Subject: 400 W servo motor for our small horizontal axes

Hello,

We build pick-and-place machines and sell the axis drives separately. We need an AC servo motor for them, about 50,000 a year. It runs from our 200 V class amplifier, which supplies 2.7 A continuous and 8.1 A peak. We need 400 W: 1.27 N m at 3000 rpm, 3.82 N m peak, and 5000 rpm at most. The axes start and stop all day, so rotor inertia must stay below 0.35 kg cm². They are horizontal, so no holding brake.

It bolts to our standard 60 mm square servo face: pilot 50 h7, 3 mm high, and four M5 cap screws on a 70 mm circle, put in from behind the flange. The plain shaft is 14 h6 and ends 30 mm from the flange face. Belts pull it with 196 N at mid-length, and couplings push it inward with 68 N. Behind the flange we have 145 mm. Overall height may be 80 mm, loose leads aside, and mass 2 kg.

The amplifier needs the absolute angle within a turn, to 17 bits, over RS-485 from a 5 V supply. Power and position use separate leads, at least 250 mm long, with our four-pole and nine-pole plugs (TE 172167-1 and 172169-1). The housing must be earthed through the power lead. Fitters do carry motors by a lead, so either lead must bear the motor's weight.

The motor runs at rated load without pause on a 250 x 250 x 6 mm aluminium plate in air of up to 40 °C. There is dust and splashing, so we want IP67, shaft opening and plugs excepted.

The maker is a volume motor factory. It will pay for dedicated tools, but with no more than one side action in any of them, and coils must be wound by machine.

Regards,
Axis drives purchasing

## Design

## What the ratings and the belt ask for

The power is 1.27 N m x 314 rad/s = 399 W. The amplifier's 2.7 A and 8.1 A call for about 0.47 N m/A. At 5000 rpm that gives 0.47 / 3 x 524 = 82 V a phase, or 142 V between lines without load, under the 200 V supply. The drop in the winding under load is still to be worked out.

The belt's 196 N acts 15 mm in front of the flange. With bearing centres 7.2 and 86.5 mm behind it, the front bearing carries 196 x 101.5 / 79.3 = 251 N and the rear one 55 N.

Cooling is the hard part. Each phase has 1.6 ohm cold, so the copper alone loses 3 x 2.7² x 1.6 = 35 W, and more when warm. I allow 60 W in all, nearly all of it leaving through the housing.

## Choosing the layout

| Choice | Taken | Rejected, and why |
|---|---|---|
| Rotor | 28 mm across, 56 mm core | 34 mm and shorter, for the same torque: inertia grows to about 0.4 kg cm², over the limit |
| Slots and poles | 12 and 10, winding factor 0.933 | 12 and 8: factor 0.866, so 7% less torque from the same current |
| Stator | twelve separate teeth, closed to a ring | one-piece ring: the winding needle must pass slot mouths about 1.5 mm wide and needs a free lane in each slot |
| Body | extruded frame between two cast brackets | one cast cup: 1° of draft over 79 mm takes 1.4 mm, where the wall has only 2.5 mm |
| Angle sensor | glass disc, 256 lines | one two-pole magnet: its single period must be divided 131,072 times, a disc line only 512 times |

From the flange face the length is 11.5 mm of front bracket, 79 of frame, 5 of rear bracket and 34.5 of encoder cover: 130 mm.

## Stator: copper close to the housing

The ring is 53 mm long with a 29 mm bore. Each tooth carries 42 turns of 0.55 mm wire. PET film wraps each coil side and stands 2.3 mm out of the iron, for creepage. Start and finish are wound round two pins, and a ring-shaped board joins all 24 pins into a star. So a machine can wind each tooth and tie off both wire ends.

The ring measures 55.09 mm and the frame's bore 55. Aluminium outgrows steel by about 0.05 mm at 100 °C, so some 0.04 mm of grip remains and heat still crosses the joint. With the bore at its H7 limit only 0.01 mm remains, so the ring needs a tolerance that keeps it. At 200 °C the frame opens by 0.23 mm, which leaves 0.14 mm of play for assembly.

## Rotor: light, and held twice

Twenty magnets lie on a ten-sided core. The gap from band to stator is 0.5 mm. At 5000 rpm a 4.2 g magnet pulls with 0.0042 x 0.0123 x 524² = 14 N. Its glue to a balance ring carries that over 18 mm², at 0.8 MPa, and a glass-fibre band is the second hold, which alone would see under 6 MPa of several hundred. A key and a press fit take the torque. Brass rings at both ends give metal to remove for balancing.

Core and magnets make about 0.20 kg cm², the balance rings 0.03, and shaft and bearing rings 0.07: 0.30 in all.

## Bearings: the front one locates

A 6202 in front is held endways at both rings, so shaft end and code disc keep their places within its play. With thrust and preload added, though they oppose each other, its equivalent load is about 340 N. Life is then (7650 / 340)³ = 11,400 million turns, or 63,000 h at 3000 rpm, by fatigue alone.

Inward thrust passes from circlip to bearing to a steel retainer, and on to three M2 screws: 68 / 3 = 23 N each, of several hundred that an M2 bears.

The 6001 behind floats in a steel liner. An aluminium seat would open by about 0.02 mm more than the bearing at 80 K of warming. A wave washer pushes this bearing forward, with 35 N in its nominal room of 1.5 mm and an estimated 20 to 30 N once play and warmth have widened that room. Both bearings have non-contact seals, which add no drag.

At the relief behind the front bearing, the weakest section in bending, the shaft sees 55 x 74.9 / 299 = 14 MPa. Peak torque makes it 18, and a notch at most four times that: 72 MPa, where C45 bears some 250 in reversed bending. The face standard sets its diameter, not strength.

## Reading the angle on the motor's own bearings

A hub on the shaft's rear stub carries the 26 mm disc. Its tracks of 256, 255 and 240 lines make the angle absolute. The disc is trued on the turning shaft before its glue is cured. The detector board's screws stand at 15.3 mm radius, outside the disc, so the board can be set to the tracks with the disc in place. A moulded ring keeps dust out and holds the emitter 1.7 mm from the glass.

## Materials and processes

| Pieces | Material | Process, and what it asks |
|---|---|---|
| Frame | aluminium 6063-T6 | extruded, bored, milled, painted; constant section |
| Front and rear brackets, encoder housing | aluminium A380 | die-cast, turned; draft, and 0.3 to 0.5 mm of stock on turned faces |
| Encoder cover | aluminium A380 | die-cast, painted, then milled bare under its screws; one slide for the cable pad |
| Laminations | M400-50A, 0.5 mm | stamped and locked into packs in the die |
| Shaft | C45 | turned, seats ground; reliefs at the shoulders |
| Bearing liner | 11SMnPb30 | turned; bored to size in the bracket |
| Balance rings | brass C360 | turned |
| Disc hub | aluminium 6061-T6 | turned |
| Front plate; retainer | DC01; S355 | stamped, zinc plated |
| Slot liners | PET | folded hot from the reel |
| Insulators, emitter holder, cable caps | PBT-GF30 V0 | injection moulded; draft |
| Cap seals; cover gasket | NBR | moulded; die-cut |
| Boards | FR4 | etched |

Bearings, magnets, code disc, emitter, O-rings, screws, connectors and plugs are bought.

## Leads and seals

Each lead has a six-sided ring crimped on its jacket. The ring lies in a walled pocket of the cap, which stops pull, push and twist. The power cores pass through a slot in the frame. The earth core is 78 mm long against 38 to 56 mm for the phases, so it is strained last; it ends on a bare bridge in the rear bracket. The encoder cover is earthed through its four screws, and paint under their washers or in their threads could cut it off. So after painting a spot 0.2 mm deep is milled bare under each washer, and the threads in the rear bracket are tapped. The encoder cores have a loop that lets the cover come off far enough to unplug them.

Caps and cover seat on metal. Their rebates squeeze 1.25 mm seals to 1.0 and a 1.5 mm gasket to 1.2, or 20% each. Both bracket spigots carry O-rings.

## Assembly and service

1. Insulate and wind the teeth, close and weld the ring, solder the board on, and varnish.
2. Shrink the frame on, then connect the power lead and fit its cap.
3. Build the rotor, balance it, and add the front bracket with its bearing.
4. Insert the rotor, screw the earth lug on, and close the body with four M3 x 88 screws.
5. Fit the encoder housing, detector board and hub, true the disc, set the detector board, and add the dust ring and the main board.
6. Plug the encoder lead in, close the cover, and store the encoder's zero.

The main encoder board can be changed after removing the cover, but the zero must then be stored again. The stator stays in its frame, and a new disc means truing it again.

## Check against the brief

| Target | Verdict |
|---|---|
| 1.27 and 3.82 N m at 2.7 and 8.1 A | to be tested; estimated 1.34 and 3.88 N m |
| 3000 rpm rated, 5000 at most, 200 V | 142 V without load; under load to be worked out and tested |
| Inertia below 0.35 kg cm² | met, 0.30 |
| Servo face, M5 screws from behind | met; the 8.5 mm heads lie in open corner channels, 0.5 mm off the walls |
| 196 N radial, 68 N inward | met in strength; see the end play below |
| 145 mm behind the flange | met, 130 |
| 80 mm high | met, 71.8 over the power cap |
| 2 kg | met; specified at 1.8 kg, and the pieces come to about 1.5 kg without leads |
| 17 bits absolute, RS-485, 5 V | 256 x 512 = 131,072 counts; accuracy to be tested |
| Leads of 250 mm, given plugs | met, over 300 mm |
| Lead bears the motor | cap wall sees about 1 MPa at 20 N, of some 100 for PBT-GF30; the crimp's hold is to be tested |
| Earth through the power lead | frame and brackets connect through bare seat faces that the tie screws clamp; the cover connects through its screws, on bare spots and in bare threads, and both paths are to be tested before release, also after splashing |
| Rated load at 40 °C on the plate | to be tested |
| IP67 | to be tested |
| 50,000 a year, machine-wound, one side action | tools and winding met: one slide for the cover, one core pin per cap seal, teeth wound singly; the winders' time for 600,000 teeth a year is to be worked out |

Weak spots that stay open:

- The encoder board may reach 102 °C, by estimate, and its connectors are rated to 105 °C. The first heat run must settle this, or they need a higher rating. So do the power lead's cores, also rated to 105 °C, if the winding they end on runs hotter.
- The 68 N thrust exceeds the preload, so the shaft can move back through its end play, estimated at up to 0.16 mm. Either the washer must keep over 68 N in its widest room, or the buyer must allow this movement.
- The shaft opening has no seal: the front plate leaves a gap of 1 mm or more round the shaft, and only the bearing's non-contact seal lies behind it. The brief excepts it from IP67, but if splashes reach it, which the buyer must say, it needs a lip seal.
- No sensor watches the winding, so the amplifier must limit the current over time. The buyer has yet to confirm that it does; otherwise the winding needs a thermistor.

design.py (build123d, millimetres) builds the pieces and their assembly, and ends with product, the parts list, where each made piece names the folder of its shop programs. Its other words: bodies: what moves as one, the first standing still; joins: how the copies of a body hold; joints: a tree, each at 0 in the pose drawn; flexible: thin and springy; cables: drawn only; order: each copy with the way it comes from, and how far; show: about six seconds of the product at work; yearly: how many are made in a year; spec: the ratings, loads, sizes and flows of such a product; drives: what moves each axis; tools: tool points with their payload; tolerances: datums, sizes and fits that matter, by piece. Part 1 of 2:

FILE: design.py
"""400 W AC servo motor with a 60 mm flange: 200 V class, 3000 rpm, 12 slots, 10 poles, 17-bit optical encoder, no brake."""

from math import cos, radians, sin, sqrt, tan

from build123d import *


# Pieces on the motor's axis are drawn along Z, which points to the rear, with Y toward the cable caps.
# Names that end in _AT are stations: millimetres behind the flange face.

# Body
SIDE = 60
AXIS_HEIGHT = SIDE / 2
CHANNEL = 20  # from the axis to the walls of the corner channels, which take the heads of the M5 mounting screws
CHANNEL_R = 4
EDGE = 1.5
BORE = 55
LEDGE_HIGH, LEDGE_LAND, LEDGE_RAMP = 0.4, 1, 2.5  # in the bore, on which the stator stops
FRAME_AT, FRAME_LENGTH = 11.5, 79
REAR_AT, REAR_THICK = FRAME_AT + FRAME_LENGTH, 5
BACK_AT = REAR_AT + REAR_THICK
DRAFT = 1
STOCK = 0.5  # on the machined faces of die castings
BLEND = 0.6  # in their inside corners
LEAD_IN = 0.4

# Flange and shaft end: the 60 mm servo face, with pilot 50 h7, four M5 clearance holes on 70 and a shaft of 14 h6
FLANGE_THICK, FLANGE_R = 6, 4
MOUNT_CIRCLE, MOUNT_HOLE = 70, 5.5
PILOT_D, PILOT_HIGH, RECESS_D = 50, 3, 47.6
SHAFT_D, SHAFT_OUT = 14, 30
NECK_D, NECK_LONG = 13.7, 2.2  # where the grinding of the shaft end runs out
TIP_THREAD, TIP_DEEP, TIP_DRILLED = 5, 10, 13

# Spigots with O-rings, and the tie screws
SPIGOT_D, SPIGOT_LONG, SPIGOT_BORE = BORE - 0.02, 3.5, 50.4
O_RING_BORE, O_RING_CORD = 53, 1
O_GROOVE_D, O_GROOVE_FROM, O_GROOVE_WIDE = 53.4, 1, 1.5
TIES = [(sx * 26, sy * 16) for sx in (1, -1) for sy in (1, -1)]
TIE_THREAD, TIE_LONG, TIE_HOLE = 3, 88, 3.4
TIE_HEAD_D, TIE_SUNK = 6, 2.5
TIE_DEEP, TIE_DRILLED = 7.4, 8.4

# Bearings: bore, outside, width, and the land of the inner ring
FRONT_BEARING, FRONT_BEARING_AT = (15, 35, 11, 21.4), 1.7  # 6202
REAR_BEARING, REAR_BEARING_AT = (12, 28, 8, 17.1), REAR_AT - 8  # 6001
LIP_BORE = 29
FRONT_BOSS_AT = FRONT_BEARING_AT + FRONT_BEARING[2] - 0.3
POCKET_R, POCKET_WIDE, POCKET_SPAN, POCKET_AT = 22.7, 5, 32, 4
CLIP_GROOVE_D, CLIP_GROOVE_WIDE, CLIP_THICK = 14.3, 1.1, 1  # DIN 471, 15 x 1
LINER_D, LINER_LONG, LINER_RELIEF = 30, 9, 0.8
LINER_OUTSIDE, LINER_BORE = LINER_D + 0.07, REAR_BEARING[1] + 0.01  # it is bored to this size after it is pressed in
WAVE_ROOM, WAVE_FREE, WAVE_STRIP = 1.5, 2.4, 0.3
SEAT_FLOOR = REAR_BEARING_AT + REAR_BEARING[2] + WAVE_ROOM - REAR_AT  # in the rear bracket, from its seat face
REAR_BOSS_D, REAR_WEB, REAR_HOLE = 33.6, 3, 10

# The earth lug lies on a bridge inside the rear bracket, opposite the lead
EARTH_SCREW, EARTH_AT, BRIDGE_WIDE, LUG_THICK = (0, -21), REAR_AT - 1.5, 7, 0.5
EARTH_DEEP, EARTH_DRILLED = 4.2, 5

# Front plate and the retainer behind the bearing
PLATE_D, PLATE_THICK, PLATE_HOLE = 47.2, 0.8, 16.6
EMBOSS_D, EMBOSS_HIGH = 31.5, 0.5
FRONT_SCREW_R, FRONT_SCREW_ANGLES = 21, (90, 210, 330)
RETAINER_D, RETAINER_BORE, RETAINER_THICK = 48.6, 29.5, 2
RETAINER_AT = FRONT_BEARING_AT + FRONT_BEARING[2]
SPRING_PIN_D, SPRING_PIN_LONG, SPRING_PIN_ANGLES, SPRING_PIN_DRILLED = 2, 6, (30, 150), 5  # they hold the retainer until its screws are in

# Small screws: pan heads, with captive plain and spring washers, each by its diameter and height
M2, M2_HOLE, M2_HEAD, M2_PLAIN, M2_SPRING = 2, 2.3, (3.5, 1.3), (4.3, 0.3), (4, 0.5)
M25, M25_HOLE, M25_HEAD, M25_PLAIN, M25_SPRING = 2.5, 2.8, (4.5, 1.7), (5, 0.5), (4.7, 0.6)

# Stator
SLOTS, POLES = 12, 10
SHEET = 0.5
STACK_AT, STACK = 23, 53
LAYERS = round(STACK / SHEET)
STATOR_BORE = 29
TOOTH_WIDE, SHOE_WIDE = 4.6, 6
SHOE_BACK, YOKE_FACE = 15.5, 23.5  # from the axis, along the tooth
SLOT_R = 0.4
TONGUE_R, TONGUE_D, TONGUE_PLAY = 25.6, 1.1, 0.04
SEAM_GROOVE, SEAM_SHORT = 1.2, 8  # the weld seams lie in grooves on the outside, and stop so many sheets short of the insulators
PEG_R, PEG_HOLE = 25.2, 1.6
STATOR_LOCKS, LOCK_D, LOCK_HIGH, LOCK_GRIP = [(18.5, 0), (PEG_R, 3.5), (PEG_R, -3.5)], 1.2, 0.3, 0.02  # half-sheared pegs that lock each sheet in the next
LOCK_ROOM = 0.3  # in the sheet that ends a pack, the second peg's slot is so much longer than a pit, and the holes of further pegs so much wider

# Winding
# A slot liner wraps each side of a coil, which gives 2.5 of creepage to the iron, at its cuffs and through its lap, and two films between phases.
FILM, CUFF, FILM_PLAY = 0.2, 2.3, 0.05
LAP_FROM, LAP_TO = 16.3, 17.3
SADDLE_HIGH, SADDLE_R = 3, 0.8
INNER_CHEEK, OUTER_CHEEK = (0.95, 7.2, 4.5), (1.8, 11.6, 5.6)  # thick, wide, high
TURNS, WIRE = 42, 0.55  # 0.62 over the enamel, in nested layers of 12, 11, 9, 6 and 4 turns
COIL_THICK, COIL_BELLY, COIL_SLOPE, COIL_R = 2.85, 20.9, 18.3, 0.7
PIN_D, PIN_LONG, PIN_IN, PIN_PLACES = 0.6, 6, 3, [(24.3, -2.1), (24.3, 2.1)]
WRAP_HIGH = 1.1
STAR_UP, STAR_PEG_R, STAR_PEG, STAR_PEG_HIGH = OUTER_CHEEK[2] + WRAP_HIGH, 26.1, 1.4, 3  # the connection board, over the stack
STAR_D, STAR_BORE, STAR_THICK = 53, 36, 1.2
PIN_HOLE, PHASE_HOLE = 1, 1.3
PHASE_R, PHASE_ANGLES = 20.4, (30, 15, 0)

# Rotor
CORE_AT, CORE = 21.5, 56  # it overhangs the stator at both ends
CORE_LAYERS = round(CORE / SHEET)
ROTOR_LOCK_R, ROTOR_LOCK_ANGLES, ROTOR_LOCK_D = 9.5, (54, 234, 126, 306), 1  # the first two, which hold the end sheet, lie opposite each other
CORE_SEAT, COLLAR_D, STUB_D = 16, 20, 6
CORE_FLAT = 10.75  # from the axis to the flat that carries a magnet
CORE_GRIP, RING_GRIP = 0.03, 0.05
KEY_WIDE, KEY_DEEP = 3, 1
MAGNET_D, MAGNET_WIDE, MAGNET_LONG = 27.7, 6.8, 27.8  # two rows, with a gap between them that takes up the stack's scatter
BAND_D = 28
RING_D, RING_THICK = 27, 4
COLLAR_END_AT = CORE_AT - RING_THICK
JOURNAL_AT = -0.8
FRONT_JOURNAL, REAR_JOURNAL = FRONT_BEARING[0] + 0.01, REAR_BEARING[0] + 0.01  # the upper size of k5
RELIEF_WIDE, RELIEF_DEEP = 1.1, 0.25
STUB_AT = REAR_BEARING_AT + REAR_BEARING[2] + 0.3
STUB_DEEP, STUB_DRILLED = 6.5, 8.5

# Encoder; heights count from the rear bracket's back face
REGISTER_D, REGISTER_HIGH = 43.6, 2.6
HOUSING_D, HOUSING_THICK, HOUSING_HOLE, HOUSING_RIM = 40, 4, 12, 1.2
HOUSING_PILOT, PILOT_LONG = HOUSING_D - 0.02, REGISTER_HIGH + 0.2
HOUSING_SCREW_R, HOUSING_SCREW_ANGLES = 9.2, (20, 160)
HOLDER_D, HOLDER_WALL, HOLDER_HIGH = 38.6, 1.2, 12.5
COLUMN_R, COLUMN_ANGLES, COLUMN_D = 16, (90, 190, 350), 4.6
DETECTOR_UP, DETECTOR_THICK = 5.2, 1
DETECTOR_SCREW_R, DETECTOR_SCREW_ANGLES, DETECTOR_HOLE = 15.3, (214, 326), 2.5  # beside the disc, with play to set the array under its tracks
DETECTOR_R, DETECTOR_EDGE = 17.8, -6
TRACK_R = 10.8
HEADER_R, HEADER_TURNS, HEADER_PINS, HEADER_PITCH, HEADER_HOLE = 15.1, (-25, 25), 8, 1.27, 0.65
HEADER_SOCKET_HIGH, HEADER_PIN_IN = 4.4, 3
DISC_D, DISC_THICK, DISC_UP = 26, 1, 8.3
HUB_D, HUB_FLANGE_D, HUB_UP, HUB_LONG, HUB_END = 10, 13, 2.5, 9, 2
HUB_BORE, DISC_BORE = STUB_D + 0.01, HUB_D + 0.1  # the disc's play is what it takes to centre its tracks on the running shaft
SHAFT_END_AT = BACK_AT + HUB_UP + HUB_LONG - HUB_END
EMITTER_SUNK = 1.3
BOARD_D, BOARD_THICK, BOARD_UP = 39, 1.2, HOUSING_THICK + HOLDER_HIGH
SOCKET_R = 8.4

# Encoder cover; lengths count from its sealing face
GASKET, GASKET_WIDE, GASKET_REBATE = 1.5, 2, 1.2  # the cover seats on metal, and its rebate squeezes the gasket by 20%
COVER_AT, COVER_LONG, COVER_FLANGE = BACK_AT, 34.5, 4
COVER_D, COVER_END_D = 53.6, 51.4
COVER_WALL, COVER_END_WALL, RIDGE_WALL = 3.5, 3, 2.5
COVER_SCREWS = [(sx * 19, sy * 19) for sx in (1, -1) for sy in (1, -1)]
COVER_SCREW_DEEP, COVER_SCREW_DRILLED = 3.6, 4.3  # tapped after painting, since these screws earth the cover
COVER_SPOT_D, COVER_SPOT_DEEP = 5.5, 0.2  # milled bare under their washers, also after painting
FLUTE_R, RIB_R = 3.1, 22
RIDGE_WIDE, RIDGE_TOP, RIDGE_R = 24.4, 27.3, 0.8
PAD_WIDE, PAD_FROM, PAD_NOSE_R = 23.3, 12, 9
CABLE_HOLE = 6.5

# Cable caps and their seals: drawn with Z up, about the middle between the two screws
SEAL, SEAL_WIDE, SEAL_REBATE = 1.25, 1.4, 1  # a cap seats on metal, and its rebate squeezes the seal by 20%
BUSH_SQUEEZE, COLLAR_WALL = 0.3, 0.85  # what a bush has over its arch, as a share of the room between arch and cable
ANCHOR_WALL, CRIMP_LONG, CRIMP_PLAY = 1, 4, 0.15  # a ring, crimped six-sided on the jacket, lies in a pocket that stops pull, push and twist
CRIMP_OVER, CRIMP_BITE = 1, 0.7  # its outside and its bore, across flats, over and under the cable's diameter
CAP_DRAFT, ARCH_DRAFT = 1.5, 3.2
POWER_AT, POWER_SCREW_X, POWER_CABLE = REAR_AT - 7, 10.6, 6.5
CAP_SEAT_AT, CAP_SEAT_WIDE, CAP_SEAT_DEEP, CAP_SEAT_R = 72.2, 34, 0.2, 3  # milled on the frame
POWER_FOOT = [(10, -11, 1), (13.6, -3.5, 3), (13.6, 6.7, 2.4)]  # outlines: x, y and radius of the corners on one side
POWER_HOOD = [(7.7, -10.6, 0.8), (7.7, 3.1, 2.6), (13.4, 3.1, 0.7), (13.4, 6.5, 2.2)]
POWER_ROOM = [(5.8, -6.9, 0.8), (5.8, 4.2, 0.8)]
POWER_EAR, POWER_HIGH, POWER_NOSE_HIGH, POWER_CREASE = 3.5, 12, 11, -2.4
POWER_CEILING = POWER_NOSE_HIGH - 1.5
POWER_BUSH = (4.6, 4.6, -10.6)  # radius of the arch, height of the cable, front face
SIGNAL_AT, SIGNAL_SCREW_X, SIGNAL_CABLE = COVER_AT + COVER_LONG - 7, 7.8, 5.5
SIGNAL_FOOT = [(5.6, -12, 1), (10.8, -4.2, 1), (10.8, 2.8, 2), (8.7, 6.5, 1)]
SIGNAL_HOOD = [SIGNAL_FOOT[0], (8.8, -7.2, 0.8), (5.1, -2, 2.5), (5.1, 2.9, 2.2), (8.5, 2.9, 0.7), (8.5, 6.3, 0.8)]
SIGNAL_ROOM = [(4.4, -8.3, 0.6), (5.6, -6.8, 0.6), (3.6, -3.4, 2), (3.6, 4, 0.6)]
SIGNAL_EAR, SIGNAL_HIGH = 3.1, 9.2
SIGNAL_CEILING = SIGNAL_HIGH - 1.3
SIGNAL_BUSH = (3.7, 4.1, -11.9)
SLOT_AT, SLOT_LONG, SLOT_WIDE, SLOT_CORNER = POWER_AT + 1.7, 9, 5, 1.8  # the way of the power lead's cores through the frame


def polar(r, angle):
    return r * cos(radians(angle)), r * sin(radians(angle))


def rotated(places, angle):
    c, s = polar(1, angle)
    return [(x * c - y * s, x * s + y * c) for x, y in places]


def profile(*points):
    """A half section to revolve about Z, from its corners (radius, z); a third number rounds that corner."""
    with BuildSketch(Plane.XZ) as sketch:
        Polygon(*[corner[:2] for corner in points], align=None)
        for x, z, r in (corner for corner in points if len(corner) == 3):
            fillet(sketch.vertices().sort_by_distance((x, z, 0))[0], r)
    return sketch.sketch


def annulus(outer, inner, z=0):
    with BuildSketch(Plane.XY.offset(z)) as sketch:
        Circle(outer / 2)
        Circle(inner / 2, mode=Mode.SUBTRACT)
    return sketch.sketch


def discs(places, d, z):
    with BuildSketch(Plane.XY.offset(z)) as sketch:
        with Locations(*places):
            Circle(d / 2)
    return sketch.sketch


def both_sides(half):
    """An outline that is symmetric about Y, from the corners (x, y, radius) of its right half."""
    corners = [*half, *[(-x, y, r) for x, y, r in reversed(half)]]
    with BuildSketch() as sketch:
        Polygon(*[(x, y) for x, y, _ in corners], align=None)
        for x, y, r in corners:
            fillet(sketch.vertices().sort_by_distance((x, y, 0))[0], r)
    return sketch.sketch


def grown(outline, amount):
    with BuildSketch() as sketch:
        add(outline)
        offset(amount=amount)
    return sketch.sketch


def drilling(place, z, d, deep, way=1):
    """What a drill with a point of 118 degrees takes from the face at z, along +Z or -Z."""
    point = d / 2 / tan(radians(59))
    with BuildPart() as hole:
        revolve(profile((0, z), (d / 2, z), (d / 2, z + way * deep), (0, z + way * (deep + point))), Axis.Z)
    return Pos(*place) * hole.part


def body_section(z=0, rounded=False):
    """The square body with its four corner channels."""
    with BuildSketch(Plane.XY.offset(z)) as sketch:
        Rectangle(SIDE, 2 * CHANNEL)
        Rectangle(2 * CHANNEL, SIDE)
        roots = sketch.vertices().sort_by_distance((0, 0, 0))[:4]
        fillet(roots, CHANNEL_R)
        (fillet if rounded else chamfer)(sketch.vertices().sort_by_distance((0, 0, 0))[-8:], EDGE)
    return sketch.sketch


def spigot_cut(z, way):
    """What the lathe takes round a spigot that stands on the seat face at z: face, diameter, O-ring groove, lead-in and end."""
    r, groove, far = SPIGOT_D / 2, O_GROOVE_D / 2, SIDE
    steps = [(far, 0), (r, 0), (r, O_GROOVE_FROM), (groove, O_GROOVE_FROM), (groove, O_GROOVE_FROM + O_GROOVE_WIDE), (r, O_GROOVE_FROM + O_GROOVE_WIDE),
             (r, SPIGOT_LONG - LEAD_IN), (r - LEAD_IN, SPIGOT_LONG), (far, SPIGOT_LONG)]
    return profile(*[(x, z + way * h) for x, h in steps])


FRONT_SCREWS = [polar(FRONT_SCREW_R, a) for a in FRONT_SCREW_ANGLES]
MOUNT_HOLES = [polar(MOUNT_CIRCLE / 2, 45 + 90 * k) for k in range(4)]
HOUSING_SCREWS = [polar(HOUSING_SCREW_R, a) for a in HOUSING_SCREW_ANGLES]
SPRING_PINS = [polar(FRONT_SCREW_R, a) for a in SPRING_PIN_ANGLES]
COLUMNS = [polar(COLUMN_R, a) for a in COLUMN_ANGLES]
DETECTOR_SCREWS = [polar(DETECTOR_SCREW_R, a) for a in DETECTOR_SCREW_ANGLES]
HEADER = [((k - (HEADER_PINS - 1) / 2) * HEADER_PITCH, -HEADER_R) for k in range(HEADER_PINS)]
HEADERS = [rotated(HEADER, a) for a in HEADER_TURNS]
TOOTH_ANGLES = [90 + 15 + k * 360 / SLOTS for k in range(SLOTS)]


# ---------------------------------------------------------------- housing

def front_casting():
    """The front bracket as it leaves the die, which parts at the flange face."""
    spigot_end = FRAME_AT + SPIGOT_LONG
    with BuildPart() as part:
        with BuildSketch(Plane.XY.offset(-STOCK)):
            RectangleRounded(SIDE, SIDE, FLANGE_R)
        extrude(amount=FLANGE_THICK + STOCK, taper=DRAFT)
        extrude(body_section(-STOCK), FRAME_AT + 2 * STOCK, taper=DRAFT)
        pilot, recess = PILOT_D / 2 + STOCK, RECESS_D / 2 - STOCK
        revolve(profile((recess - 1.5, 0), (recess - 1.5, -STOCK), (recess - 0.15, -STOCK, BLEND), (recess, -PILOT_HIGH - STOCK), (pilot, -PILOT_HIGH - STOCK),
                        (pilot + 0.15, -STOCK, BLEND), (pilot + 1.5, -STOCK), (pilot + 1.5, 0)), Axis.Z)
        rim, spigot, seat_face = SPIGOT_BORE / 2, BORE / 2 + STOCK, FRAME_AT + STOCK
        revolve(profile((0, FRAME_AT), (spigot + 1, FRAME_AT), (spigot + 1, seat_face), (spigot + 0.15, seat_face, BLEND), (spigot, spigot_end), (rim + 0.15, spigot_end),
                        (rim + 0.1, FRONT_BOSS_AT), (0, FRONT_BOSS_AT)), Axis.Z)
        seat, lip = FRONT_BEARING[1] / 2 - 0.3, LIP_BORE / 2 - STOCK
        revolve(profile((0, -STOCK), (lip - 0.15, -STOCK), (lip, FRONT_BEARING_AT + STOCK), (seat - 0.45, FRONT_BEARING_AT + STOCK, BLEND), (seat, FRONT_BOSS_AT), (0, FRONT_BOSS_AT)),
                Axis.Z, mode=Mode.SUBTRACT)
        # cored pockets between six ribs, which take the screws and the spring pins
        for angle in range(0, 360, 60):
            with BuildSketch(Plane.XY.offset(FRONT_BOSS_AT)):
                with BuildLine():
                    arc = CenterArc((0, 0), POCKET_R, angle - POCKET_SPAN / 2, POCKET_SPAN, mode=Mode.PRIVATE)
                SlotArc(arc, POCKET_WIDE)
            extrude(amount=POCKET_AT - FRONT_BOSS_AT, taper=1.5, mode=Mode.SUBTRACT)
        fillet(part.edges().filter_by_position(Axis.Z, POCKET_AT - 0.01, POCKET_AT + 0.01).filter_by(lambda edge: edge.bounding_box().size.Z < 0.01), 1)
        # pins core the shoulders: four for the tie screws' threads, and four beside the other walls of the channels
        extrude(discs(TIES, 2.4, seat_face), -TIE_DRILLED, taper=2, mode=Mode.SUBTRACT)
        extrude(discs([(y, x) for x, y in TIES], 3.2, seat_face), POCKET_AT - seat_face, taper=1.5, mode=Mode.SUBTRACT)
    return part.part


def make_front_bracket():
    with BuildPart() as part:
        add(front_casting())
        pilot, recess, lip, seat = PILOT_D / 2, RECESS_D / 2, LIP_BORE / 2, FRONT_BEARING[1] / 2
        # flange face, pilot, recess, lip and bearing seat
        revolve(profile((SIDE, 0), (pilot, 0), (pilot, 0.3 - PILOT_HIGH), (pilot - 0.3, -PILOT_HIGH), (recess, -PILOT_HIGH), (recess, 0), (lip, 0), (lip, FRONT_BEARING_AT),
                        (seat, FRONT_BEARING_AT), (seat, FRONT_BOSS_AT - LEAD_IN), (seat + LEAD_IN, FRONT_BOSS_AT), (0, FRONT_BOSS_AT), (0, -5), (SIDE, -5)), Axis.Z, mode=Mode.SUBTRACT)
        revolve(spigot_cut(FRAME_AT, 1), Axis.Z, mode=Mode.SUBTRACT)
        extrude(discs(MOUNT_HOLES, MOUNT_HOLE, 0), FLANGE_THICK, mode=Mode.SUBTRACT)
        extrude(discs(FRONT_SCREWS, M2_HOLE, 0), FRONT_BOSS_AT, mode=Mode.SUBTRACT)
        add([drilling(place, FRONT_BOSS_AT, SPRING_PIN_D, SPRING_PIN_DRILLED, -1) for place in SPRING_PINS], mode=Mode.SUBTRACT)
        extrude(discs(TIES, TIE_THREAD, FRAME_AT), -TIE_DEEP, mode=Mode.SUBTRACT)
        add([drilling(place, FRAME_AT, 2.5, TIE_DRILLED, -1) for place in TIES], mode=Mode.SUBTRACT)
    return part.part


def frame_ledge():
    """Radius and height of the ledge's corners in the frame's bore, from the stator toward the front."""
    r, z = BORE / 2, STACK_AT - FRAME_AT
    land = z - LEDGE_HIGH - LEDGE_LAND
    return [(r, z), (r - LEDGE_HIGH, z - LEDGE_HIGH), (r - LEDGE_HIGH, land), (r, land - LEDGE_RAMP)]


def make_frame():
    with BuildPart() as part:
        extrude(body_section(), FRAME_LENGTH)
        r = BORE / 2
        revolve(profile((0, 0), (r + LEAD_IN, 0), (r, LEAD_IN), *reversed(frame_ledge()), (r, FRAME_LENGTH - LEAD_IN), (r + LEAD_IN, FRAME_LENGTH), (0, FRAME_LENGTH)),
                Axis.Z, mode=Mode.SUBTRACT)
        extrude(discs(TIES, TIE_HOLE, 0), FRAME_LENGTH, mode=Mode.SUBTRACT)
        # under the power cap: its seat, the slot for the cores, and its two screws
        with BuildSketch(Plane.XZ.offset(-SIDE / 2)):
            with Locations((0, CAP_SEAT_AT - FRAME_AT)):
                RectangleRounded(CAP_SEAT_WIDE, FRAME_LENGTH, CAP_SEAT_R, align=(Align.CENTER, Align.MIN))
        extrude(amount=CAP_SEAT_DEEP, mode=Mode.SUBTRACT)
        with BuildSketch(Plane.XZ.offset(-SIDE / 2)):
            with Locations((0, SLOT_AT - FRAME_AT)):
                RectangleRounded(SLOT_LONG, SLOT_WIDE, SLOT_CORNER)
            with Locations((POWER_SCREW_X, POWER_AT - FRAME_AT), (-POWER_SCREW_X, POWER_AT - FRAME_AT)):
                Circle(M25 / 2)
        extrude(amount=8, mode=Mode.SUBTRACT)
    return part.part


def rear_casting():
    """The rear bracket as it leaves the die, which parts at the seat face."""
    boss_end, web = SEAT_FLOOR - LINER_LONG, REAR_THICK - REAR_WEB
    with BuildPart() as part:
        extrude(body_section(-STOCK, rounded=True), REAR_THICK + 2 * STOCK, taper=DRAFT)
        rim, spigot, boss = SPIGOT_BORE / 2, BORE / 2 + STOCK, REAR_BOSS_D / 2
        revolve(profile((0, 0), (0, -SPIGOT_LONG), (spigot, -SPIGOT_LONG), (spigot + 0.15, -STOCK, BLEND), (spigot + 1, -STOCK), (spigot + 1, 0)), Axis.Z)
        revolve(profile((0, -SPIGOT_LONG), (rim, -SPIGOT_LONG), (rim - 0.3, web, 1.5), (0, web)), Axis.Z, mode=Mode.SUBTRACT)
        revolve(profile((0, boss_end), (boss, boss_end), (boss + 0.35, web, 1.5), (boss + 2.5, web), (boss + 2.5, web + 1), (0, web + 1)), Axis.Z)
        # the bridge for the earth lug, from the boss to the spigot
        half, sunk = BRIDGE_WIDE / 2, web + 0.05
        bridge = both_sides([(half - 0.2, EARTH_AT - REAR_AT, 0.3), (half, sunk, 1), (half + 2, sunk, 0.1), (half + 2, sunk + 1, 0.1)])
        extrude(Plane.XZ.offset(-EARTH_SCREW[1]) * bridge, (rim - boss) / 2 + 1, both=True)
        seat, hole, back = LINER_D / 2 - 0.3, REAR_HOLE / 2, REAR_THICK + STOCK
        revolve(profile((0, boss_end), (seat, boss_end), (seat - 0.35, SEAT_FLOOR - STOCK, BLEND), (hole + 0.2, SEAT_FLOOR - STOCK), (hole, back), (0, back)),
                Axis.Z, mode=Mode.SUBTRACT)
        inner, outer, top = HOUSING_D / 2 - STOCK, REGISTER_D / 2 + STOCK, REAR_THICK + REGISTER_HIGH + STOCK
        revolve(profile((inner - 1, REAR_THICK), (outer + 1, REAR_THICK), (outer + 1, back), (outer + 0.1, back, BLEND), (outer, top), (inner, top),
                        (inner - 0.1, back, BLEND), (inner - 1, back)), Axis.Z)
    return part.part


def make_rear_bracket():
    boss_end, top = SEAT_FLOOR - LINER_LONG, REAR_THICK + REGISTER_HIGH
    with BuildPart() as part:
        add(rear_casting())
        revolve(spigot_cut(0, -1), Axis.Z, mode=Mode.SUBTRACT)
        seat, inner, outer = LINER_D / 2, HOUSING_D / 2, REGISTER_D / 2
        revolve(profile((0, boss_end), (seat + LEAD_IN, boss_end), (seat, boss_end + LEAD_IN), (seat, SEAT_FLOOR), (0, SEAT_FLOOR)), Axis.Z, mode=Mode.SUBTRACT)
        # back face, with the register that centres the encoder inside and the cover outside
        revolve(profile((0, REAR_THICK), (inner, REAR_THICK), (inner, top - LEAD_IN), (inner + LEAD_IN, top), (outer - LEAD_IN, top), (outer, top - LEAD_IN), (outer, REAR_THICK),
                        (SIDE, REAR_THICK), (SIDE, top + 1), (0, top + 1)), Axis.Z, mode=Mode.SUBTRACT)
        extrude(discs(TIES, TIE_HOLE, 0), REAR_THICK, mode=Mode.SUBTRACT)
        extrude(discs(TIES, TIE_HEAD_D, REAR_THICK), -TIE_SUNK, mode=Mode.SUBTRACT)
        extrude(discs(HOUSING_SCREWS, M25, SEAT_FLOOR), REAR_THICK - SEAT_FLOOR, mode=Mode.SUBTRACT)
        extrude(discs(COVER_SCREWS, M25, REAR_THICK), -COVER_SCREW_DEEP, mode=Mode.SUBTRACT)
        add([drilling(place, REAR_THICK, 2.05, COVER_SCREW_DRILLED, -1) for place in COVER_SCREWS], mode=Mode.SUBTRACT)
        extrude(discs([EARTH_SCREW], M25, EARTH_AT - REAR_AT), EARTH_DEEP, mode=Mode.SUBTRACT)
        add(drilling(EARTH_SCREW, EARTH_AT - REAR_AT, 2.05, EARTH_DRILLED), mode=Mode.SUBTRACT)
    return part.part


def make_bearing_liner():
    """Steel seat in which the rear bearing floats; the boring tool runs out in a relief at its far end"""
    outer, inner, relief = LINER_OUTSIDE / 2, LINER_BORE / 2, LINER_LONG - LINER_RELIEF
    with BuildPart() as part:
        revolve(profile((inner + 0.3, 0), (outer, 0), (outer, LINER_LONG - 0.4), (outer - 0.4, LINER_LONG), (inner + 0.1, LINER_LONG), (inner + 0.1, relief),
                        (inner, relief - 0.1), (inner, 0.3)), Axis.Z)
    return part.part


def fluted(z, d, flute_r, ridge_wide, ridge_top, blend):
    """A section of the encoder cover: round, with a flute for each screw and a ridge on top."""
    with BuildSketch(Plane.XY.offset(z)) as sketch:
        with Locations(Rot(Z=90)):
            Circle(d / 2)
        Rectangle(ridge_wide, ridge_top, align=(Align.CENTER, Align.MIN))
        with Locations(*COVER_SCREWS):
            Circle(flute_r, mode=Mode.SUBTRACT)
        fillet([v for v in sketch.vertices() if any(abs((Vector(v) - Vector(place)).length - flute_r) < 0.01 for place in COVER_SCREWS) and abs(Vector(v).length - d / 2) < 0.01], blend)
    return sketch.sketch


def cover_outside(z, d, lean):
    """A section of the cover's outside, where the ridge has round edges and blends into the cup."""
    with BuildSketch() as sketch:
        add(Pos(Z=-z) * fluted(z, d, FLUTE_R + lean, RIDGE_WIDE - 2 * lean, RIDGE_TOP, 1.6))
        flanks = sketch.edges().filter_by(Axis.Y).vertices().group_by(Axis.Y)
        fillet(flanks[0], 1.2)
        fillet(sketch.vertices().group_by(Axis.Y)[-1], RIDGE_R)
    return Pos(Z=z) * sketch.sketch


def cover_inside(z=0, d=COVER_D + 0.2, lean=0, blend=1):
    """A section of the cover's inside, by default at its mouth. The ribs behind the flutes centre it on the rear bracket's register."""
    rib = Vector(COVER_SCREWS[0]).length - RIB_R
    return fluted(z, d - 2 * COVER_WALL, rib + lean, RIDGE_WIDE - 2 * (RIDGE_WALL + lean), RIDGE_TOP - RIDGE_WALL + 0.2 - lean, blend)


def round_mouth(gap):
    """The outline that runs gap outside the cover's mouth."""
    with BuildSketch() as sketch:
        add(cover_inside(0, COVER_D + 0.2 + 2 * gap, -gap, 1 + gap))
        fillet(sketch.vertices().group_by(Axis.Y)[-1], gap)
    return sketch.sketch


def cover_room():
    """The inside of the encoder cover, with the rebate for the gasket."""
    with BuildPart() as part:
        loft([cover_inside(), cover_inside(COVER_LONG - COVER_END_WALL, COVER_END_D, 0.7)], ruled=True)
        fillet(part.edges().group_by(Axis.Z)[-1], BLEND)
        extrude(round_mouth(GASKET_WIDE + 0.3), GASKET_REBATE, taper=3)
    return part.part


def cover_casting():
    """The encoder cover as it leaves the die; a slide forms the pad and the cable hole."""
    with BuildPart() as part:
        loft([cover_outside(COVER_FLANGE, COVER_D, 0), cover_outside(COVER_LONG, COVER_END_D, 0.5)], ruled=True)
        fillet([edge for edge in part.edges().group_by(Axis.Z)[-1] if edge.geom_type != GeomType.LINE and edge.center().Y < RIDGE_TOP - 3.2], 1.2)
        foot = part.edges().group_by(Axis.Z)[0]
        extrude(body_section(rounded=True), COVER_FLANGE, taper=DRAFT)
        fillet([part.edges().sort_by_distance(edge @ 0.5)[0] for edge in foot], 0.5)
        with BuildSketch(Plane.XZ.offset(RIDGE_R - RIDGE_TOP)) as pad:
            with Locations((0, (PAD_FROM + COVER_LONG) / 2)):
                Rectangle(PAD_WIDE, COVER_LONG - PAD_FROM)
            fillet(pad.vertices().group_by(Axis.Y)[0], PAD_NOSE_R)
            fillet(pad.vertices().group_by(Axis.Y)[-1], 1.2)
        extrude(amount=RIDGE_TOP - RIDGE_R - SIDE / 2, taper=3)
        fillet(part.faces().sort_by(Axis.Y)[-1].edges(), 0.4)
        add(cover_room(), mode=Mode.SUBTRACT)
        with BuildSketch(Plane.XZ.offset(-SIDE / 2)):
            with Locations((0, SIGNAL_AT - COVER_AT)):
                Circle(CABLE_HOLE / 2)
        extrude(amount=7, taper=3, mode=Mode.SUBTRACT)
        chamfer(part.faces().sort_by(Axis.Y)[-1].inner_wires().edges(), 0.3)
    return part.part


def make_encoder_cover():
    with BuildPart() as part:
        add(cover_casting())
        extrude(discs(COVER_SCREWS, M25_HOLE, 0), COVER_FLANGE, mode=Mode.SUBTRACT)
        extrude(discs(COVER_SCREWS, COVER_SPOT_D, COVER_FLANGE + 1), -1 - COVER_SPOT_DEEP, mode=Mode.SUBTRACT)
        with BuildSketch(Plane.XZ.offset(-SIDE / 2)):
            with Locations((SIGNAL_SCREW_X, SIGNAL_AT - COVER_AT), (-SIGNAL_SCREW_X, SIGNAL_AT - COVER_AT)):
                Circle(M25 / 2)
        extrude(amount=6, mode=Mode.SUBTRACT)
    return part.part


def make_cover_gasket():
    """It lies in the cover's rebate, inside of all screws."""
    with BuildPart() as part:
        extrude(round_mouth(0.1 + GASKET_WIDE), GASKET)
        extrude(round_mouth(0.1), GASKET, mode=Mode.SUBTRACT)
    return part.part


def make_front_plate():
    flat, foot, hole, rim = EMBOSS_D / 2, EMBOSS_D / 2 + EMBOSS_HIGH, PLATE_HOLE / 2, PLATE_D / 2
    with BuildPart() as part:
        revolve(profile((rim, 0), (rim, PLATE_THICK), (foot, PLATE_THICK), (flat, PLATE_THICK + EMBOSS_HIGH), (hole, PLATE_THICK + EMBOSS_HIGH),
                        (hole, EMBOSS_HIGH), (flat, EMBOSS_HIGH), (foot, 0)), Axis.Z)
        extrude(discs(FRONT_SCREWS, M2_HOLE, 0), PLATE_THICK, mode=Mode.SUBTRACT)
    return part.part


def make_bearing_retainer():
    with BuildPart() as part:
        extrude(annulus(RETAINER_D, RETAINER_BORE), RETAINER_THICK)
        extrude(discs(FRONT_SCREWS, M2, 0), RETAINER_THICK, mode=Mode.SUBTRACT)
        extrude(discs(SPRING_PINS, SPRING_PIN_D, 0), RETAINER_THICK, mode=Mode.SUBTRACT)
    return part.part


# ---------------------------------------------------------------- cable caps

def arch(r, high, front, back):
    """The room of a cable bush along Y: round on top, open to the foot, and with draft at its back."""
    foot = r + high * tan(radians(ARCH_DRAFT))
    with BuildPart() as part:
        with BuildSketch(Plane.XZ.offset(-front)):
            with Locations((0, high)):
                Circle(r)
                Rectangle(2 * r, 2 * r, align=(Align.CENTER, Align.MAX), mode=Mode.SUBTRACT)
            Polygon((-r, high), (-foot, 0), (foot, 0), (r, high), align=None)
        extrude(amount=back - front + 1, dir=(0, 1, 0))
        split(bisect_by=Plane((0, back, 0), z_dir=(0, -1, -tan(radians(CAP_DRAFT)))))
    return part.part


def crimp_pocket(cable, high, front):
    """The room of a crimp ring: upright at its flats, with a roof over its upper corner."""
    flats, long = cable + CRIMP_OVER + CRIMP_PLAY, CRIMP_LONG + 2 * CRIMP_PLAY
    roof = high + flats / sqrt(3)
    with BuildPart() as part:
        with BuildSketch():
            with Locations((0, front + long / 2)):
                Rectangle(flats + 0.1, long)
        extrude(amount=roof + 1, taper=0.6)
        for side in (1, -1):
            split(bisect_by=Plane((0, 0, roof), z_dir=(side, 0, -sqrt(3))))
    return part.part


def cap_room(room, ceiling, bush, cable):
    """The room for the cores, the crimp ring's pocket, a notch in the rib between the two, and the rebate for the seal."""
    front, high = room[0][1], bush[1]
    rib = front + CRIMP_LONG + 2 * CRIMP_PLAY
    with BuildPart() as part:
        extrude(both_sides(room), ceiling)
        draft(part.faces().sort_by(Axis.Z)[1:-1], Plane.XY, CAP_DRAFT)
        fillet(part.edges().group_by(Axis.Z)[-1], 0.35)
        split(bisect_by=Plane((0, rib + ANCHOR_WALL, 0), z_dir=(0, 1, -tan(radians(CAP_DRAFT)))))
        add(crimp_pocket(cable, high, front))
        add(arch((cable - CRIMP_BITE) / 2, high, rib - 1, rib + ANCHOR_WALL + 1))
        extrude(grown(both_sides(room), SEAL_WIDE + 0.1), SEAL_REBATE, taper=CAP_DRAFT)
    return part.part


def hollow_cap(hood, foot, room, ear, ceiling, screw_x, bush, cable):
    """Gives a hood its foot, its room, the arch for the bush, the notch for the cable in the anchor wall, and the screw holes."""
    arch_r, cable_high, front = bush
    wall = room[0][1]
    with BuildPart() as part:
        extrude(both_sides(foot), ear, taper=CAP_DRAFT)
        fillet(part.edges().group_by(Axis.Z)[-1], 0.3)
        add(hood)
        add(cap_room(room, ceiling, bush, cable), mode=Mode.SUBTRACT)
        add(arch(arch_r, cable_high, front - 1, wall - ANCHOR_WALL), mode=Mode.SUBTRACT)
        add(arch(cable / 2 + 0.1, cable_high, front, wall + 1), mode=Mode.SUBTRACT)
        extrude(discs([(screw_x, 0), (-screw_x, 0)], M25_HOLE, 0), ear, mode=Mode.SUBTRACT)
    return part.part


def shoulder(y, top, r):
    """What a radius takes off the power cap's two shoulders, across Y."""
    side = POWER_HOOD[0][0] - (top - r) * tan(radians(CAP_DRAFT))
    with BuildSketch(Plane.XZ.offset(-y)) as sketch:
        with Locations((0, top + 0.1)):
            Rectangle(2 * side + 2, 2 * POWER_HIGH)
            with Locations((0, -POWER_HIGH)):
                RectangleRounded(2 * side + 0.2, 2 * POWER_HIGH, r, mode=Mode.SUBTRACT)
    return sketch.sketch


def make_power_cap():
    side, front, _ = POWER_HOOD[0]
    with BuildPart() as hood:
        extrude(both_sides(POWER_HOOD), POWER_HIGH)
        draft(hood.faces().sort_by(Axis.Z)[1:-1], Plane.XY, CAP_DRAFT)
        # the hood falls toward the cable, and its shoulders are round
        with BuildSketch(Plane.YZ) as fall:
            Polygon((front, POWER_NOSE_HIGH), (POWER_CREASE, POWER_HIGH), (0, POWER_HIGH), (0, POWER_HIGH + 1), (front, POWER_HIGH + 1), align=None)
            fillet(fall.vertices().sort_by_distance((POWER_CREASE, POWER_HIGH, 0))[0], 20)
        extrude(amount=2 * side, both=True, mode=Mode.SUBTRACT)
        top = [edge for face in hood.faces() if face.normal_at().Z > 0.9 for edge in face.edges()]
        fillet([edge for edge in top if top.count(edge) == 1], 0.4)
        loft([shoulder(front, POWER_NOSE_HIGH, 2.8), shoulder(POWER_CREASE, POWER_HIGH, 2.8), shoulder(0.4, POWER_HIGH, 0.4)], ruled=True, mode=Mode.SUBTRACT)
    return hollow_cap(hood.part, POWER_FOOT, POWER_ROOM, POWER_EAR, POWER_CEILING, POWER_SCREW_X, POWER_BUSH, POWER_CABLE)


def make_encoder_cap():
    with BuildPart() as hood:
        extrude(both_sides(SIGNAL_HOOD), SIGNAL_HIGH)
        draft(hood.faces().sort_by(Axis.Z)[1:-1], Plane.XY, CAP_DRAFT)
        chamfer(hood.edges().group_by(Axis.Z)[-1], 0.3)
    return hollow_cap(hood.part, SIGNAL_FOOT, SIGNAL_ROOM, SIGNAL_EAR, SIGNAL_CEILING, SIGNAL_SCREW_X, SIGNAL_BUSH, SIGNAL_CABLE)


def cap_seal(room, bush, cable, collar, web, deep):
    """A ring for a cap's rebate, with the bush that the cap squeezes round the cable. A web carries the collar that lines the cores' way into the motor."""
    arch_r, cable_high, front = bush
    back = room[0][1] - ANCHOR_WALL
    with BuildPart() as part:
        with BuildSketch():
            add(grown(both_sides(room), SEAL_WIDE))
            add(both_sides(room), mode=Mode.SUBTRACT)
            add(web)
        extrude(amount=SEAL)
        add(arch(arch_r + BUSH_SQUEEZE * (arch_r - cable / 2), cable_high, front + 0.3, back))
        with BuildSketch(Plane.XZ.offset(-back)):
            with Locations((0, cable_high)):
                Circle(cable / 2)
        extrude(amount=back - front, mode=Mode.SUBTRACT)
        extrude(collar, -SEAL - deep)
        extrude(offset(collar, -COLLAR_WALL, mode=Mode.PRIVATE), -SEAL - deep, mode=Mode.SUBTRACT)
    return part.part


def make_power_cap_seal():
    y = SLOT_AT - POWER_AT
    collar, web = Pos(0, y, SEAL) * RectangleRounded(SLOT_LONG, SLOT_WIDE, SLOT_CORNER), Pos(0, y) * Rectangle(2 * POWER_ROOM[0][0] + SEAL_WIDE, SLOT_WIDE + 0.6)
    return cap_seal(POWER_ROOM, POWER_BUSH, POWER_CABLE, collar, web, (SIDE - BORE) / 2 - CAP_SEAT_DEEP)


def make_encoder_cap_seal():
    collar, web = discs([(0, 0)], CABLE_HOLE - 0.6, SEAL), Rectangle(SIGNAL_SCREW_X + 1, 4)
    return cap_seal(SIGNAL_ROOM, SIGNAL_BUSH, SIGNAL_CABLE, collar, web, 6)


# ---------------------------------------------------------------- stator: each piece lies about the motor's axis, its tooth along X

HALF_PITCH = 180 / SLOTS
STATOR_R = (BORE + 0.09) / 2  # the frame is shrunk on; it is still 0.04 tight at 100 C
TERMINALS = [place for tooth in TOOTH_ANGLES for place in rotated(PIN_PLACES, tooth)]
PHASE_PADS = [polar(PHASE_R, a) for a in PHASE_ANGLES]


def segment_outline():
    """One T of the ring, with a tongue on one side and a groove on the other, and at each outer corner half of the groove that a weld seam lies in."""
    tooth, shoe, slope = TOOTH_WIDE / 2, SHOE_WIDE / 2, tan(radians(HALF_PITCH))
    half = [(STATOR_BORE / 2 - 2, shoe), (SHOE_BACK, shoe), (SHOE_BACK, tooth), (YOKE_FACE, tooth), (YOKE_FACE, YOKE_FACE * slope), (SIDE / 2, SIDE / 2 * slope)]
    with BuildSketch() as sketch:
        Polygon(*[(x, -y) for x, y in half], *reversed(half), align=None)
        fillet([v for v in sketch.vertices() if abs(abs(v.Y) - tooth) < 0.01], SLOT_R)
        Circle(STATOR_R, mode=Mode.INTERSECT)
        Circle(STATOR_BORE / 2, mode=Mode.SUBTRACT)
        with Locations(polar(TONGUE_R, HALF_PITCH)):
            Circle(TONGUE_D / 2)
        with Locations(polar(TONGUE_R, -HALF_PITCH)):
            Circle((TONGUE_D + TONGUE_PLAY) / 2, mode=Mode.SUBTRACT)
        with Locations(polar(STATOR_R, HALF_PITCH), polar(STATOR_R, -HALF_PITCH)):
            Circle(SEAM_GROOVE / 2, mode=Mode.SUBTRACT)
        with Locations((PEG_R, 0)):
            Circle(PEG_HOLE / 2, mode=Mode.SUBTRACT)
    return sketch.sketch


def lamination(outline, locks, d):
    """A sheet whose half-sheared pegs go into the pits of the next."""
    with BuildPart() as part:
        extrude(outline, SHEET)
        extrude(discs(locks, d, 0), LOCK_HIGH, mode=Mode.SUBTRACT)
        extrude(discs(locks, d + LOCK_GRIP, SHEET), LOCK_HIGH)
    return part.part


def lock_slot(locks):
    """The centres of the two ends of the second peg's slot, which points to the first peg."""
    first, second = Vector(locks[0]), Vector(locks[1])
    half = (second - first).normalized() * LOCK_ROOM / 2
    return [(end.X, end.Y) for end in (second - half, second + half)]


def end_lamination(outline, locks, d):
    """The sheet that ends a pack is pierced. A round hole grips the first peg, the flanks of a slot grip the second, and further pegs stand clear."""
    with BuildPart() as part:
        extrude(outline, SHEET)
        extrude(discs(locks[:1], d, 0), SHEET, mode=Mode.SUBTRACT)
        with BuildSketch():
            SlotCenterPoint(locks[1], lock_slot(locks)[1], d)
        extrude(amount=SHEET, mode=Mode.SUBTRACT)
        extrude(discs(locks[2:], d + LOCK_ROOM, 0), SHEET, mode=Mode.SUBTRACT)
    return part.part


def make_stator_lamination():
    return lamination(segment_outline(), STATOR_LOCKS, LOCK_D)


def make_stator_end_lamination():
    return end_lamination(segment_outline(), STATOR_LOCKS, LOCK_D)


def liner_corners(inset=0):
    """The section of a slot liner, inset from its outside: its short flap, the shoe, the tooth, the yoke, and its long flap, which lies over the short one."""
    def flap(x, gap):
        """The place at x that is gap short of the slot's middle."""
        return x, (x * sin(radians(HALF_PITCH)) - gap) / cos(radians(HALF_PITCH))

    shoe, tooth, yoke, over = SHOE_BACK + inset, TOOTH_WIDE / 2 + inset, YOKE_FACE - inset, FILM_PLAY + inset
    under = over + FILM + 0.02
    return [flap(LAP_TO, under), flap(shoe, under), (shoe, tooth), (yoke, tooth), flap(yoke, over), flap(LAP_FROM, over)]


def make_slot_liner():
    """Its flaps are held open for winding, and then laid over the coil."""
    with BuildPart() as part:
        with BuildSketch():
            with BuildLine():
                outside, inside = liner_corners(), liner_corners(FILM)
                FilletPolyline(*outside, radius=SLOT_R)
                FilletPolyline(*inside, radius=SLOT_R - FILM)
                for end in (0, -1):
                    Line(outside[end], inside[end])
            make_face()
        extrude(amount=STACK / 2 + CUFF, both=True)
    return part.part


def make_tooth_insulator():
    """It stands on the front of a pack, between the liners' cuffs: a saddle for the wire between two cheeks, and a peg."""
    with BuildPart() as part:
        with BuildSketch(Plane.YZ.offset(SHOE_BACK - 0.5)) as section:
            Trapezoid(TOOTH_WIDE, SADDLE_HIGH, 89, align=(Align.CENTER, Align.MIN))
            fillet(section.vertices().group_by(Axis.Y)[-1], SADDLE_R)
        extrude(amount=YOKE_FACE - SHOE_BACK + 1)
        for x, (thick, wide, high), side in ((SHOE_BACK, INNER_CHEEK, Align.MAX), (YOKE_FACE, OUTER_CHEEK, Align.MIN)):
            with BuildSketch():
                with Locations((x, 0)):
                    Rectangle(thick, wide, align=(side, Align.CENTER))
            extrude(amount=high, taper=0.7)
        with BuildSketch():
            with Locations((PEG_R, 0)):
                Rectangle(2.4, 3)
        extrude(amount=1.5, taper=1)
        extrude(discs([(PEG_R, 0)], PEG_HOLE - 0.1, 0), -2, taper=1)
    return part.part


def make_terminal_insulator():
    """The insulator on the rear of a pack also takes two terminal pins, and has a post on which the connection board lies, with a peg that meets it before the pins do."""
    with BuildPart() as part:
        add(make_tooth_insulator())
        with BuildSketch():
            with Locations((STAR_PEG_R - 0.1, 0)):
                Rectangle(2.2, 2.2)
        extrude(amount=STAR_UP, taper=0.7)
        with BuildSketch(Plane.XZ):
            with Locations((STAR_PEG_R, STAR_UP)):
                Polygon((0, 0), (STAR_PEG / 2, 0), (STAR_PEG / 2 - 0.03, STAR_PEG_HIGH - 0.8), (0.3, STAR_PEG_HIGH), (0, STAR_PEG_HIGH), align=None)
        revolve(axis=Axis((STAR_PEG_R, 0, 0), (0, 0, 1)))
        extrude(discs(PIN_PLACES, PIN_D - 0.05, OUTER_CHEEK[2]), -PIN_IN, mode=Mode.SUBTRACT)
    return part.part


def make_coil():
    """The turns round one tooth; start and finish are wrapped round the terminal pins."""
    # the layers of round wire are drawn as the room that they fill
    wide, long, start, end = TOOTH_WIDE + 2 * FILM, STACK + 2 * SADDLE_HIGH, SHOE_BACK + FILM, YOKE_FACE - FILM
    cheek = STACK / 2 + OUTER_CHEEK[2]
    with BuildPart() as part:
        with BuildSketch(Plane.YZ.offset(COIL_BELLY)) as belly:
            RectangleRounded(wide + 2 * COIL_THICK, long + 2 * COIL_THICK, COIL_R + COIL_THICK)
        extrude(amount=end - COIL_BELLY)
        extrude(belly.sketch, start - COIL_BELLY, taper=COIL_SLOPE)
        with BuildSketch(Plane.YZ.offset(start)):
            RectangleRounded(wide, long, COIL_R)
        extrude(amount=end - start, mode=Mode.SUBTRACT)
        chamfer([edge for face in part.faces().filter_by(Axis.X) for wire in face.inner_wires() for edge in wire.edges()], 0.15)
        with BuildSketch(Plane.YZ.offset(end - 1)):
            with Locations(*[(y, cheek + 0.4) for _, y in PIN_PLACES]):
                Circle(WIRE / 2)
        extrude(amount=1.5)
        extrude(discs(PIN_PLACES, PIN_D + 2 * WIRE, cheek), WRAP_HIGH)
        extrude(discs(PIN_PLACES, PIN_D + 0.04, cheek), WRAP_HIGH, mode=Mode.SUBTRACT)
    return part.part


def make_connection_board():
    with BuildPart() as part:
        with BuildSketch():
            add(annulus(STAR_D, STAR_BORE))
            with PolarLocations(STAR_PEG_R + 1, SLOTS, TOOTH_ANGLES[0]):
                SlotCenterToCenter(2, STAR_PEG + 0.15, mode=Mode.SUBTRACT)
        extrude(amount=STAR_THICK)
        extrude(discs(TERMINALS, PIN_HOLE, 0), STAR_THICK, mode=Mode.SUBTRACT)
        extrude(discs(PHASE_PADS, PHASE_HOLE, 0), STAR_THICK, mode=Mode.SUBTRACT)
    return part.part

# ---------------------------------------------------------------- rotor

def shaft_outline():
    """Radius and station along the shaft, from the tip to the encoder's stub, without grooves."""
    tip, front, collar, core, rear, stub = SHAFT_D / 2, FRONT_JOURNAL / 2, COLLAR_D / 2, CORE_SEAT / 2, REAR_JOURNAL / 2, STUB_D / 2
    c = LEAD_IN
    return [(tip - c, -SHAFT_OUT), (tip, c - SHAFT_OUT), (tip, JOURNAL_AT), (front, JOURNAL_AT + 0.5), (front, RETAINER_AT),
            (collar - c, RETAINER_AT), (collar, RETAINER_AT + c), (collar, COLLAR_END_AT), (core, COLLAR_END_AT), (core, REAR_BEARING_AT - c), (core - c, REAR_BEARING_AT),
            (rear, REAR_BEARING_AT), (rear, STUB_AT - c), (rear - c, STUB_AT), (stub, STUB_AT), (stub, SHAFT_END_AT - c), (stub - c, SHAFT_END_AT)]


# the neck, the circlip's groove, and reliefs at the ground shoulders: floor, station, width
SHAFT_GROOVES = [(NECK_D, JOURNAL_AT - NECK_LONG, NECK_LONG), (CLIP_GROOVE_D, FRONT_BEARING_AT - CLIP_GROOVE_WIDE, CLIP_GROOVE_WIDE),
                 (FRONT_BEARING[0] - 2 * RELIEF_DEEP, RETAINER_AT - RELIEF_WIDE, RELIEF_WIDE),
                 (CORE_SEAT - 2 * RELIEF_DEEP, COLLAR_END_AT, RELIEF_WIDE), (REAR_BEARING[0] - 2 * RELIEF_DEEP, REAR_BEARING_AT, RELIEF_WIDE)]
KEY_FROM = CORE_AT - KEY_WIDE / 2 + 1
ROTOR_LOCKS = [polar(ROTOR_LOCK_R, a) for a in ROTOR_LOCK_ANGLES]


def make_shaft():
    with BuildPart() as part:
        revolve(profile((0, -SHAFT_OUT), *shaft_outline(), (0, SHAFT_END_AT)), Axis.Z)
        for floor, at, wide in SHAFT_GROOVES:
            extrude(annulus(2 * COLLAR_D, floor, at), wide, mode=Mode.SUBTRACT)
        with BuildSketch(Plane.YZ.offset(CORE_SEAT / 2 - KEY_DEEP)):
            SlotCenterPoint((0, (KEY_FROM + REAR_BEARING_AT) / 2), (0, KEY_FROM), KEY_WIDE)
        extrude(amount=KEY_DEEP, mode=Mode.SUBTRACT)
        for at, way, thread, deep, drill, drilled in ((-SHAFT_OUT, 1, TIP_THREAD, TIP_DEEP, 4.2, TIP_DRILLED), (SHAFT_END_AT, -1, M25, STUB_DEEP, 2.05, STUB_DRILLED)):
            add(drilling((0, 0), at, drill, drilled, way), mode=Mode.SUBTRACT)
            revolve(profile((0, at), (thread / 2 + 0.2, at), (thread / 2, at + way * 0.35), (thread / 2, at + way * deep), (0, at + way * deep)), Axis.Z, mode=Mode.SUBTRACT)
    return part.part


def rotor_outline():
    with BuildSketch() as sketch:
        RegularPolygon(CORE_FLAT, POLES, major_radius=False, rotation=180 / POLES)
        Circle((CORE_SEAT - CORE_GRIP) / 2, mode=Mode.SUBTRACT)
        with Locations((CORE_SEAT / 2, 0)):
            Rectangle(2 * (KEY_DEEP - 0.15), KEY_WIDE - 0.1)
    return sketch.sketch


def make_rotor_lamination():
    return lamination(rotor_outline(), ROTOR_LOCKS, ROTOR_LOCK_D)


def make_rotor_end_lamination():
    return end_lamination(rotor_outline(), ROTOR_LOCKS, ROTOR_LOCK_D)


def make_balance_ring():
    bore, rim = (CORE_SEAT - RING_GRIP) / 2, RING_D / 2
    with BuildPart() as part:
        revolve(profile((bore + 0.3, 0), (rim, 0), (rim, RING_THICK), (bore + 0.3, RING_THICK), (bore, RING_THICK - 0.3), (bore, 0.3)), Axis.Z)
    return part.part


def make_magnet():
    with BuildPart() as part:
        with BuildSketch():
            with Locations((CORE_FLAT, 0)):
                Rectangle(MAGNET_D, MAGNET_WIDE, align=(Align.MIN, Align.CENTER))
            Circle(MAGNET_D / 2, mode=Mode.INTERSECT)
        extrude(amount=MAGNET_LONG)
    return part.part


def make_magnet_band():
    with BuildPart() as part:
        extrude(annulus(BAND_D, MAGNET_D), CORE)
    return part.part


# ---------------------------------------------------------------- encoder

def housing_casting():
    """The encoder housing as it leaves the die, which parts at its underside."""
    rim, inner, top = HOUSING_D / 2 + STOCK, HOLDER_D / 2 + 0.1, HOUSING_THICK + HOUSING_RIM
    with BuildPart() as part:
        revolve(profile((HOUSING_HOLE / 2, -STOCK), (rim + 0.1, -STOCK), (rim - 0.1, top), (inner + 0.1, top), (inner, HOUSING_THICK), (HOUSING_HOLE / 2 + 0.25, HOUSING_THICK)), Axis.Z)
        extrude(discs(DETECTOR_SCREWS, 5, HOUSING_THICK), DETECTOR_UP - HOUSING_THICK, taper=5)
        # a gap in the rim for the gate of the emitter holder
        with Locations((0, rim, HOUSING_THICK)):
            Box(4, 6, HOUSING_RIM, align=(Align.CENTER, Align.CENTER, Align.MIN), mode=Mode.SUBTRACT)
        # room for the ends of the headers' pins
        with BuildSketch(Plane.XY.offset(HOUSING_THICK)):
            with Locations(*[Rot(Z=a) * Pos(0, -HEADER_R) for a in HEADER_TURNS]):
                SlotOverall(11.4, 2.6)
        extrude(amount=-1.5, taper=5, mode=Mode.SUBTRACT)
    return part.part


def make_encoder_housing():
    r = HOUSING_PILOT / 2
    with BuildPart() as part:
        add(housing_casting())
        revolve(profile((0, 0), (r - LEAD_IN, 0), (r, LEAD_IN), (r, PILOT_LONG), (SIDE, PILOT_LONG), (SIDE, -1), (0, -1)), Axis.Z, mode=Mode.SUBTRACT)
        extrude(discs(HOUSING_SCREWS, M25_HOLE, 0), HOUSING_THICK, mode=Mode.SUBTRACT)
        extrude(discs(COLUMNS + DETECTOR_SCREWS, M2, 0), DETECTOR_UP, mode=Mode.SUBTRACT)
    return part.part


def make_disc_hub():
    """Its screw clamps it on the stub's end at any angle; the encoder learns its zero at the final test."""
    bore, r, flange, seat = HUB_BORE / 2, HUB_D / 2, HUB_FLANGE_D / 2, DISC_UP - HUB_UP
    with BuildPart() as part:
        revolve(profile((bore + 0.3, 0), (r, 0), (r, seat - 1), (flange, seat - 1), (flange, seat), (r, seat), (r, HUB_LONG - 0.3), (r - 0.3, HUB_LONG), (M25_HOLE / 2, HUB_LONG),
                        (M25_HOLE / 2, HUB_LONG - HUB_END), (bore, HUB_LONG - HUB_END), (bore, 0.3)), Axis.Z)
    return part.part


def make_code_disc():
    # its chromium tracks are left off
    with BuildPart() as part:
        extrude(annulus(DISC_D, DISC_BORE), DISC_THICK)
    return part.part


def make_emitter_holder():
    """A dust ring round the disc, with three columns for the board, and a socket that holds the emitter over the track."""
    r, lean = HOLDER_D / 2, HOLDER_HIGH * tan(radians(0.6))
    with BuildPart() as part:
        revolve(profile((r - HOLDER_WALL, 0), (r, 0), (r - lean, HOLDER_HIGH), (r - HOLDER_WALL - lean, HOLDER_HIGH)), Axis.Z)
        extrude(discs(COLUMNS, COLUMN_D, HOLDER_HIGH), -HOLDER_HIGH, taper=0.6)
        extrude(discs([(0, -TRACK_R)], 6, HOLDER_HIGH), -4, taper=1)
        # an arm to each of the side columns
        for column in COLUMNS[1:]:
            with BuildSketch(Plane.XY.offset(HOLDER_HIGH)):
                SlotCenterPoint((Vector(column) + Vector(0, -TRACK_R)) / 2, column, 3)
            extrude(amount=-1.6, taper=1)
        extrude(discs(COLUMNS, M2_HOLE, 0), HOLDER_HIGH, taper=-0.6, mode=Mode.SUBTRACT)
        extrude(discs([(0, -TRACK_R)], 3.1, HOLDER_HIGH), -4, mode=Mode.SUBTRACT)
        extrude(discs([(0, -TRACK_R)], 4, HOLDER_HIGH), -EMITTER_SUNK, mode=Mode.SUBTRACT)
    return part.part


def detector_outline():
    with BuildSketch() as sketch:
        with Locations((0, DETECTOR_EDGE)):
            Rectangle(2 * DETECTOR_R, DETECTOR_R, align=(Align.CENTER, Align.MAX))
        Circle(DETECTOR_R, mode=Mode.INTERSECT)
    return sketch.sketch


def make_detector_board():
    with BuildPart() as part:
        extrude(detector_outline(), DETECTOR_THICK)
        extrude(discs(DETECTOR_SCREWS, DETECTOR_HOLE, 0), DETECTOR_THICK, mode=Mode.SUBTRACT)
        extrude(discs(HEADERS[0] + HEADERS[1], HEADER_HOLE, 0), DETECTOR_THICK, mode=Mode.SUBTRACT)
    return part.part
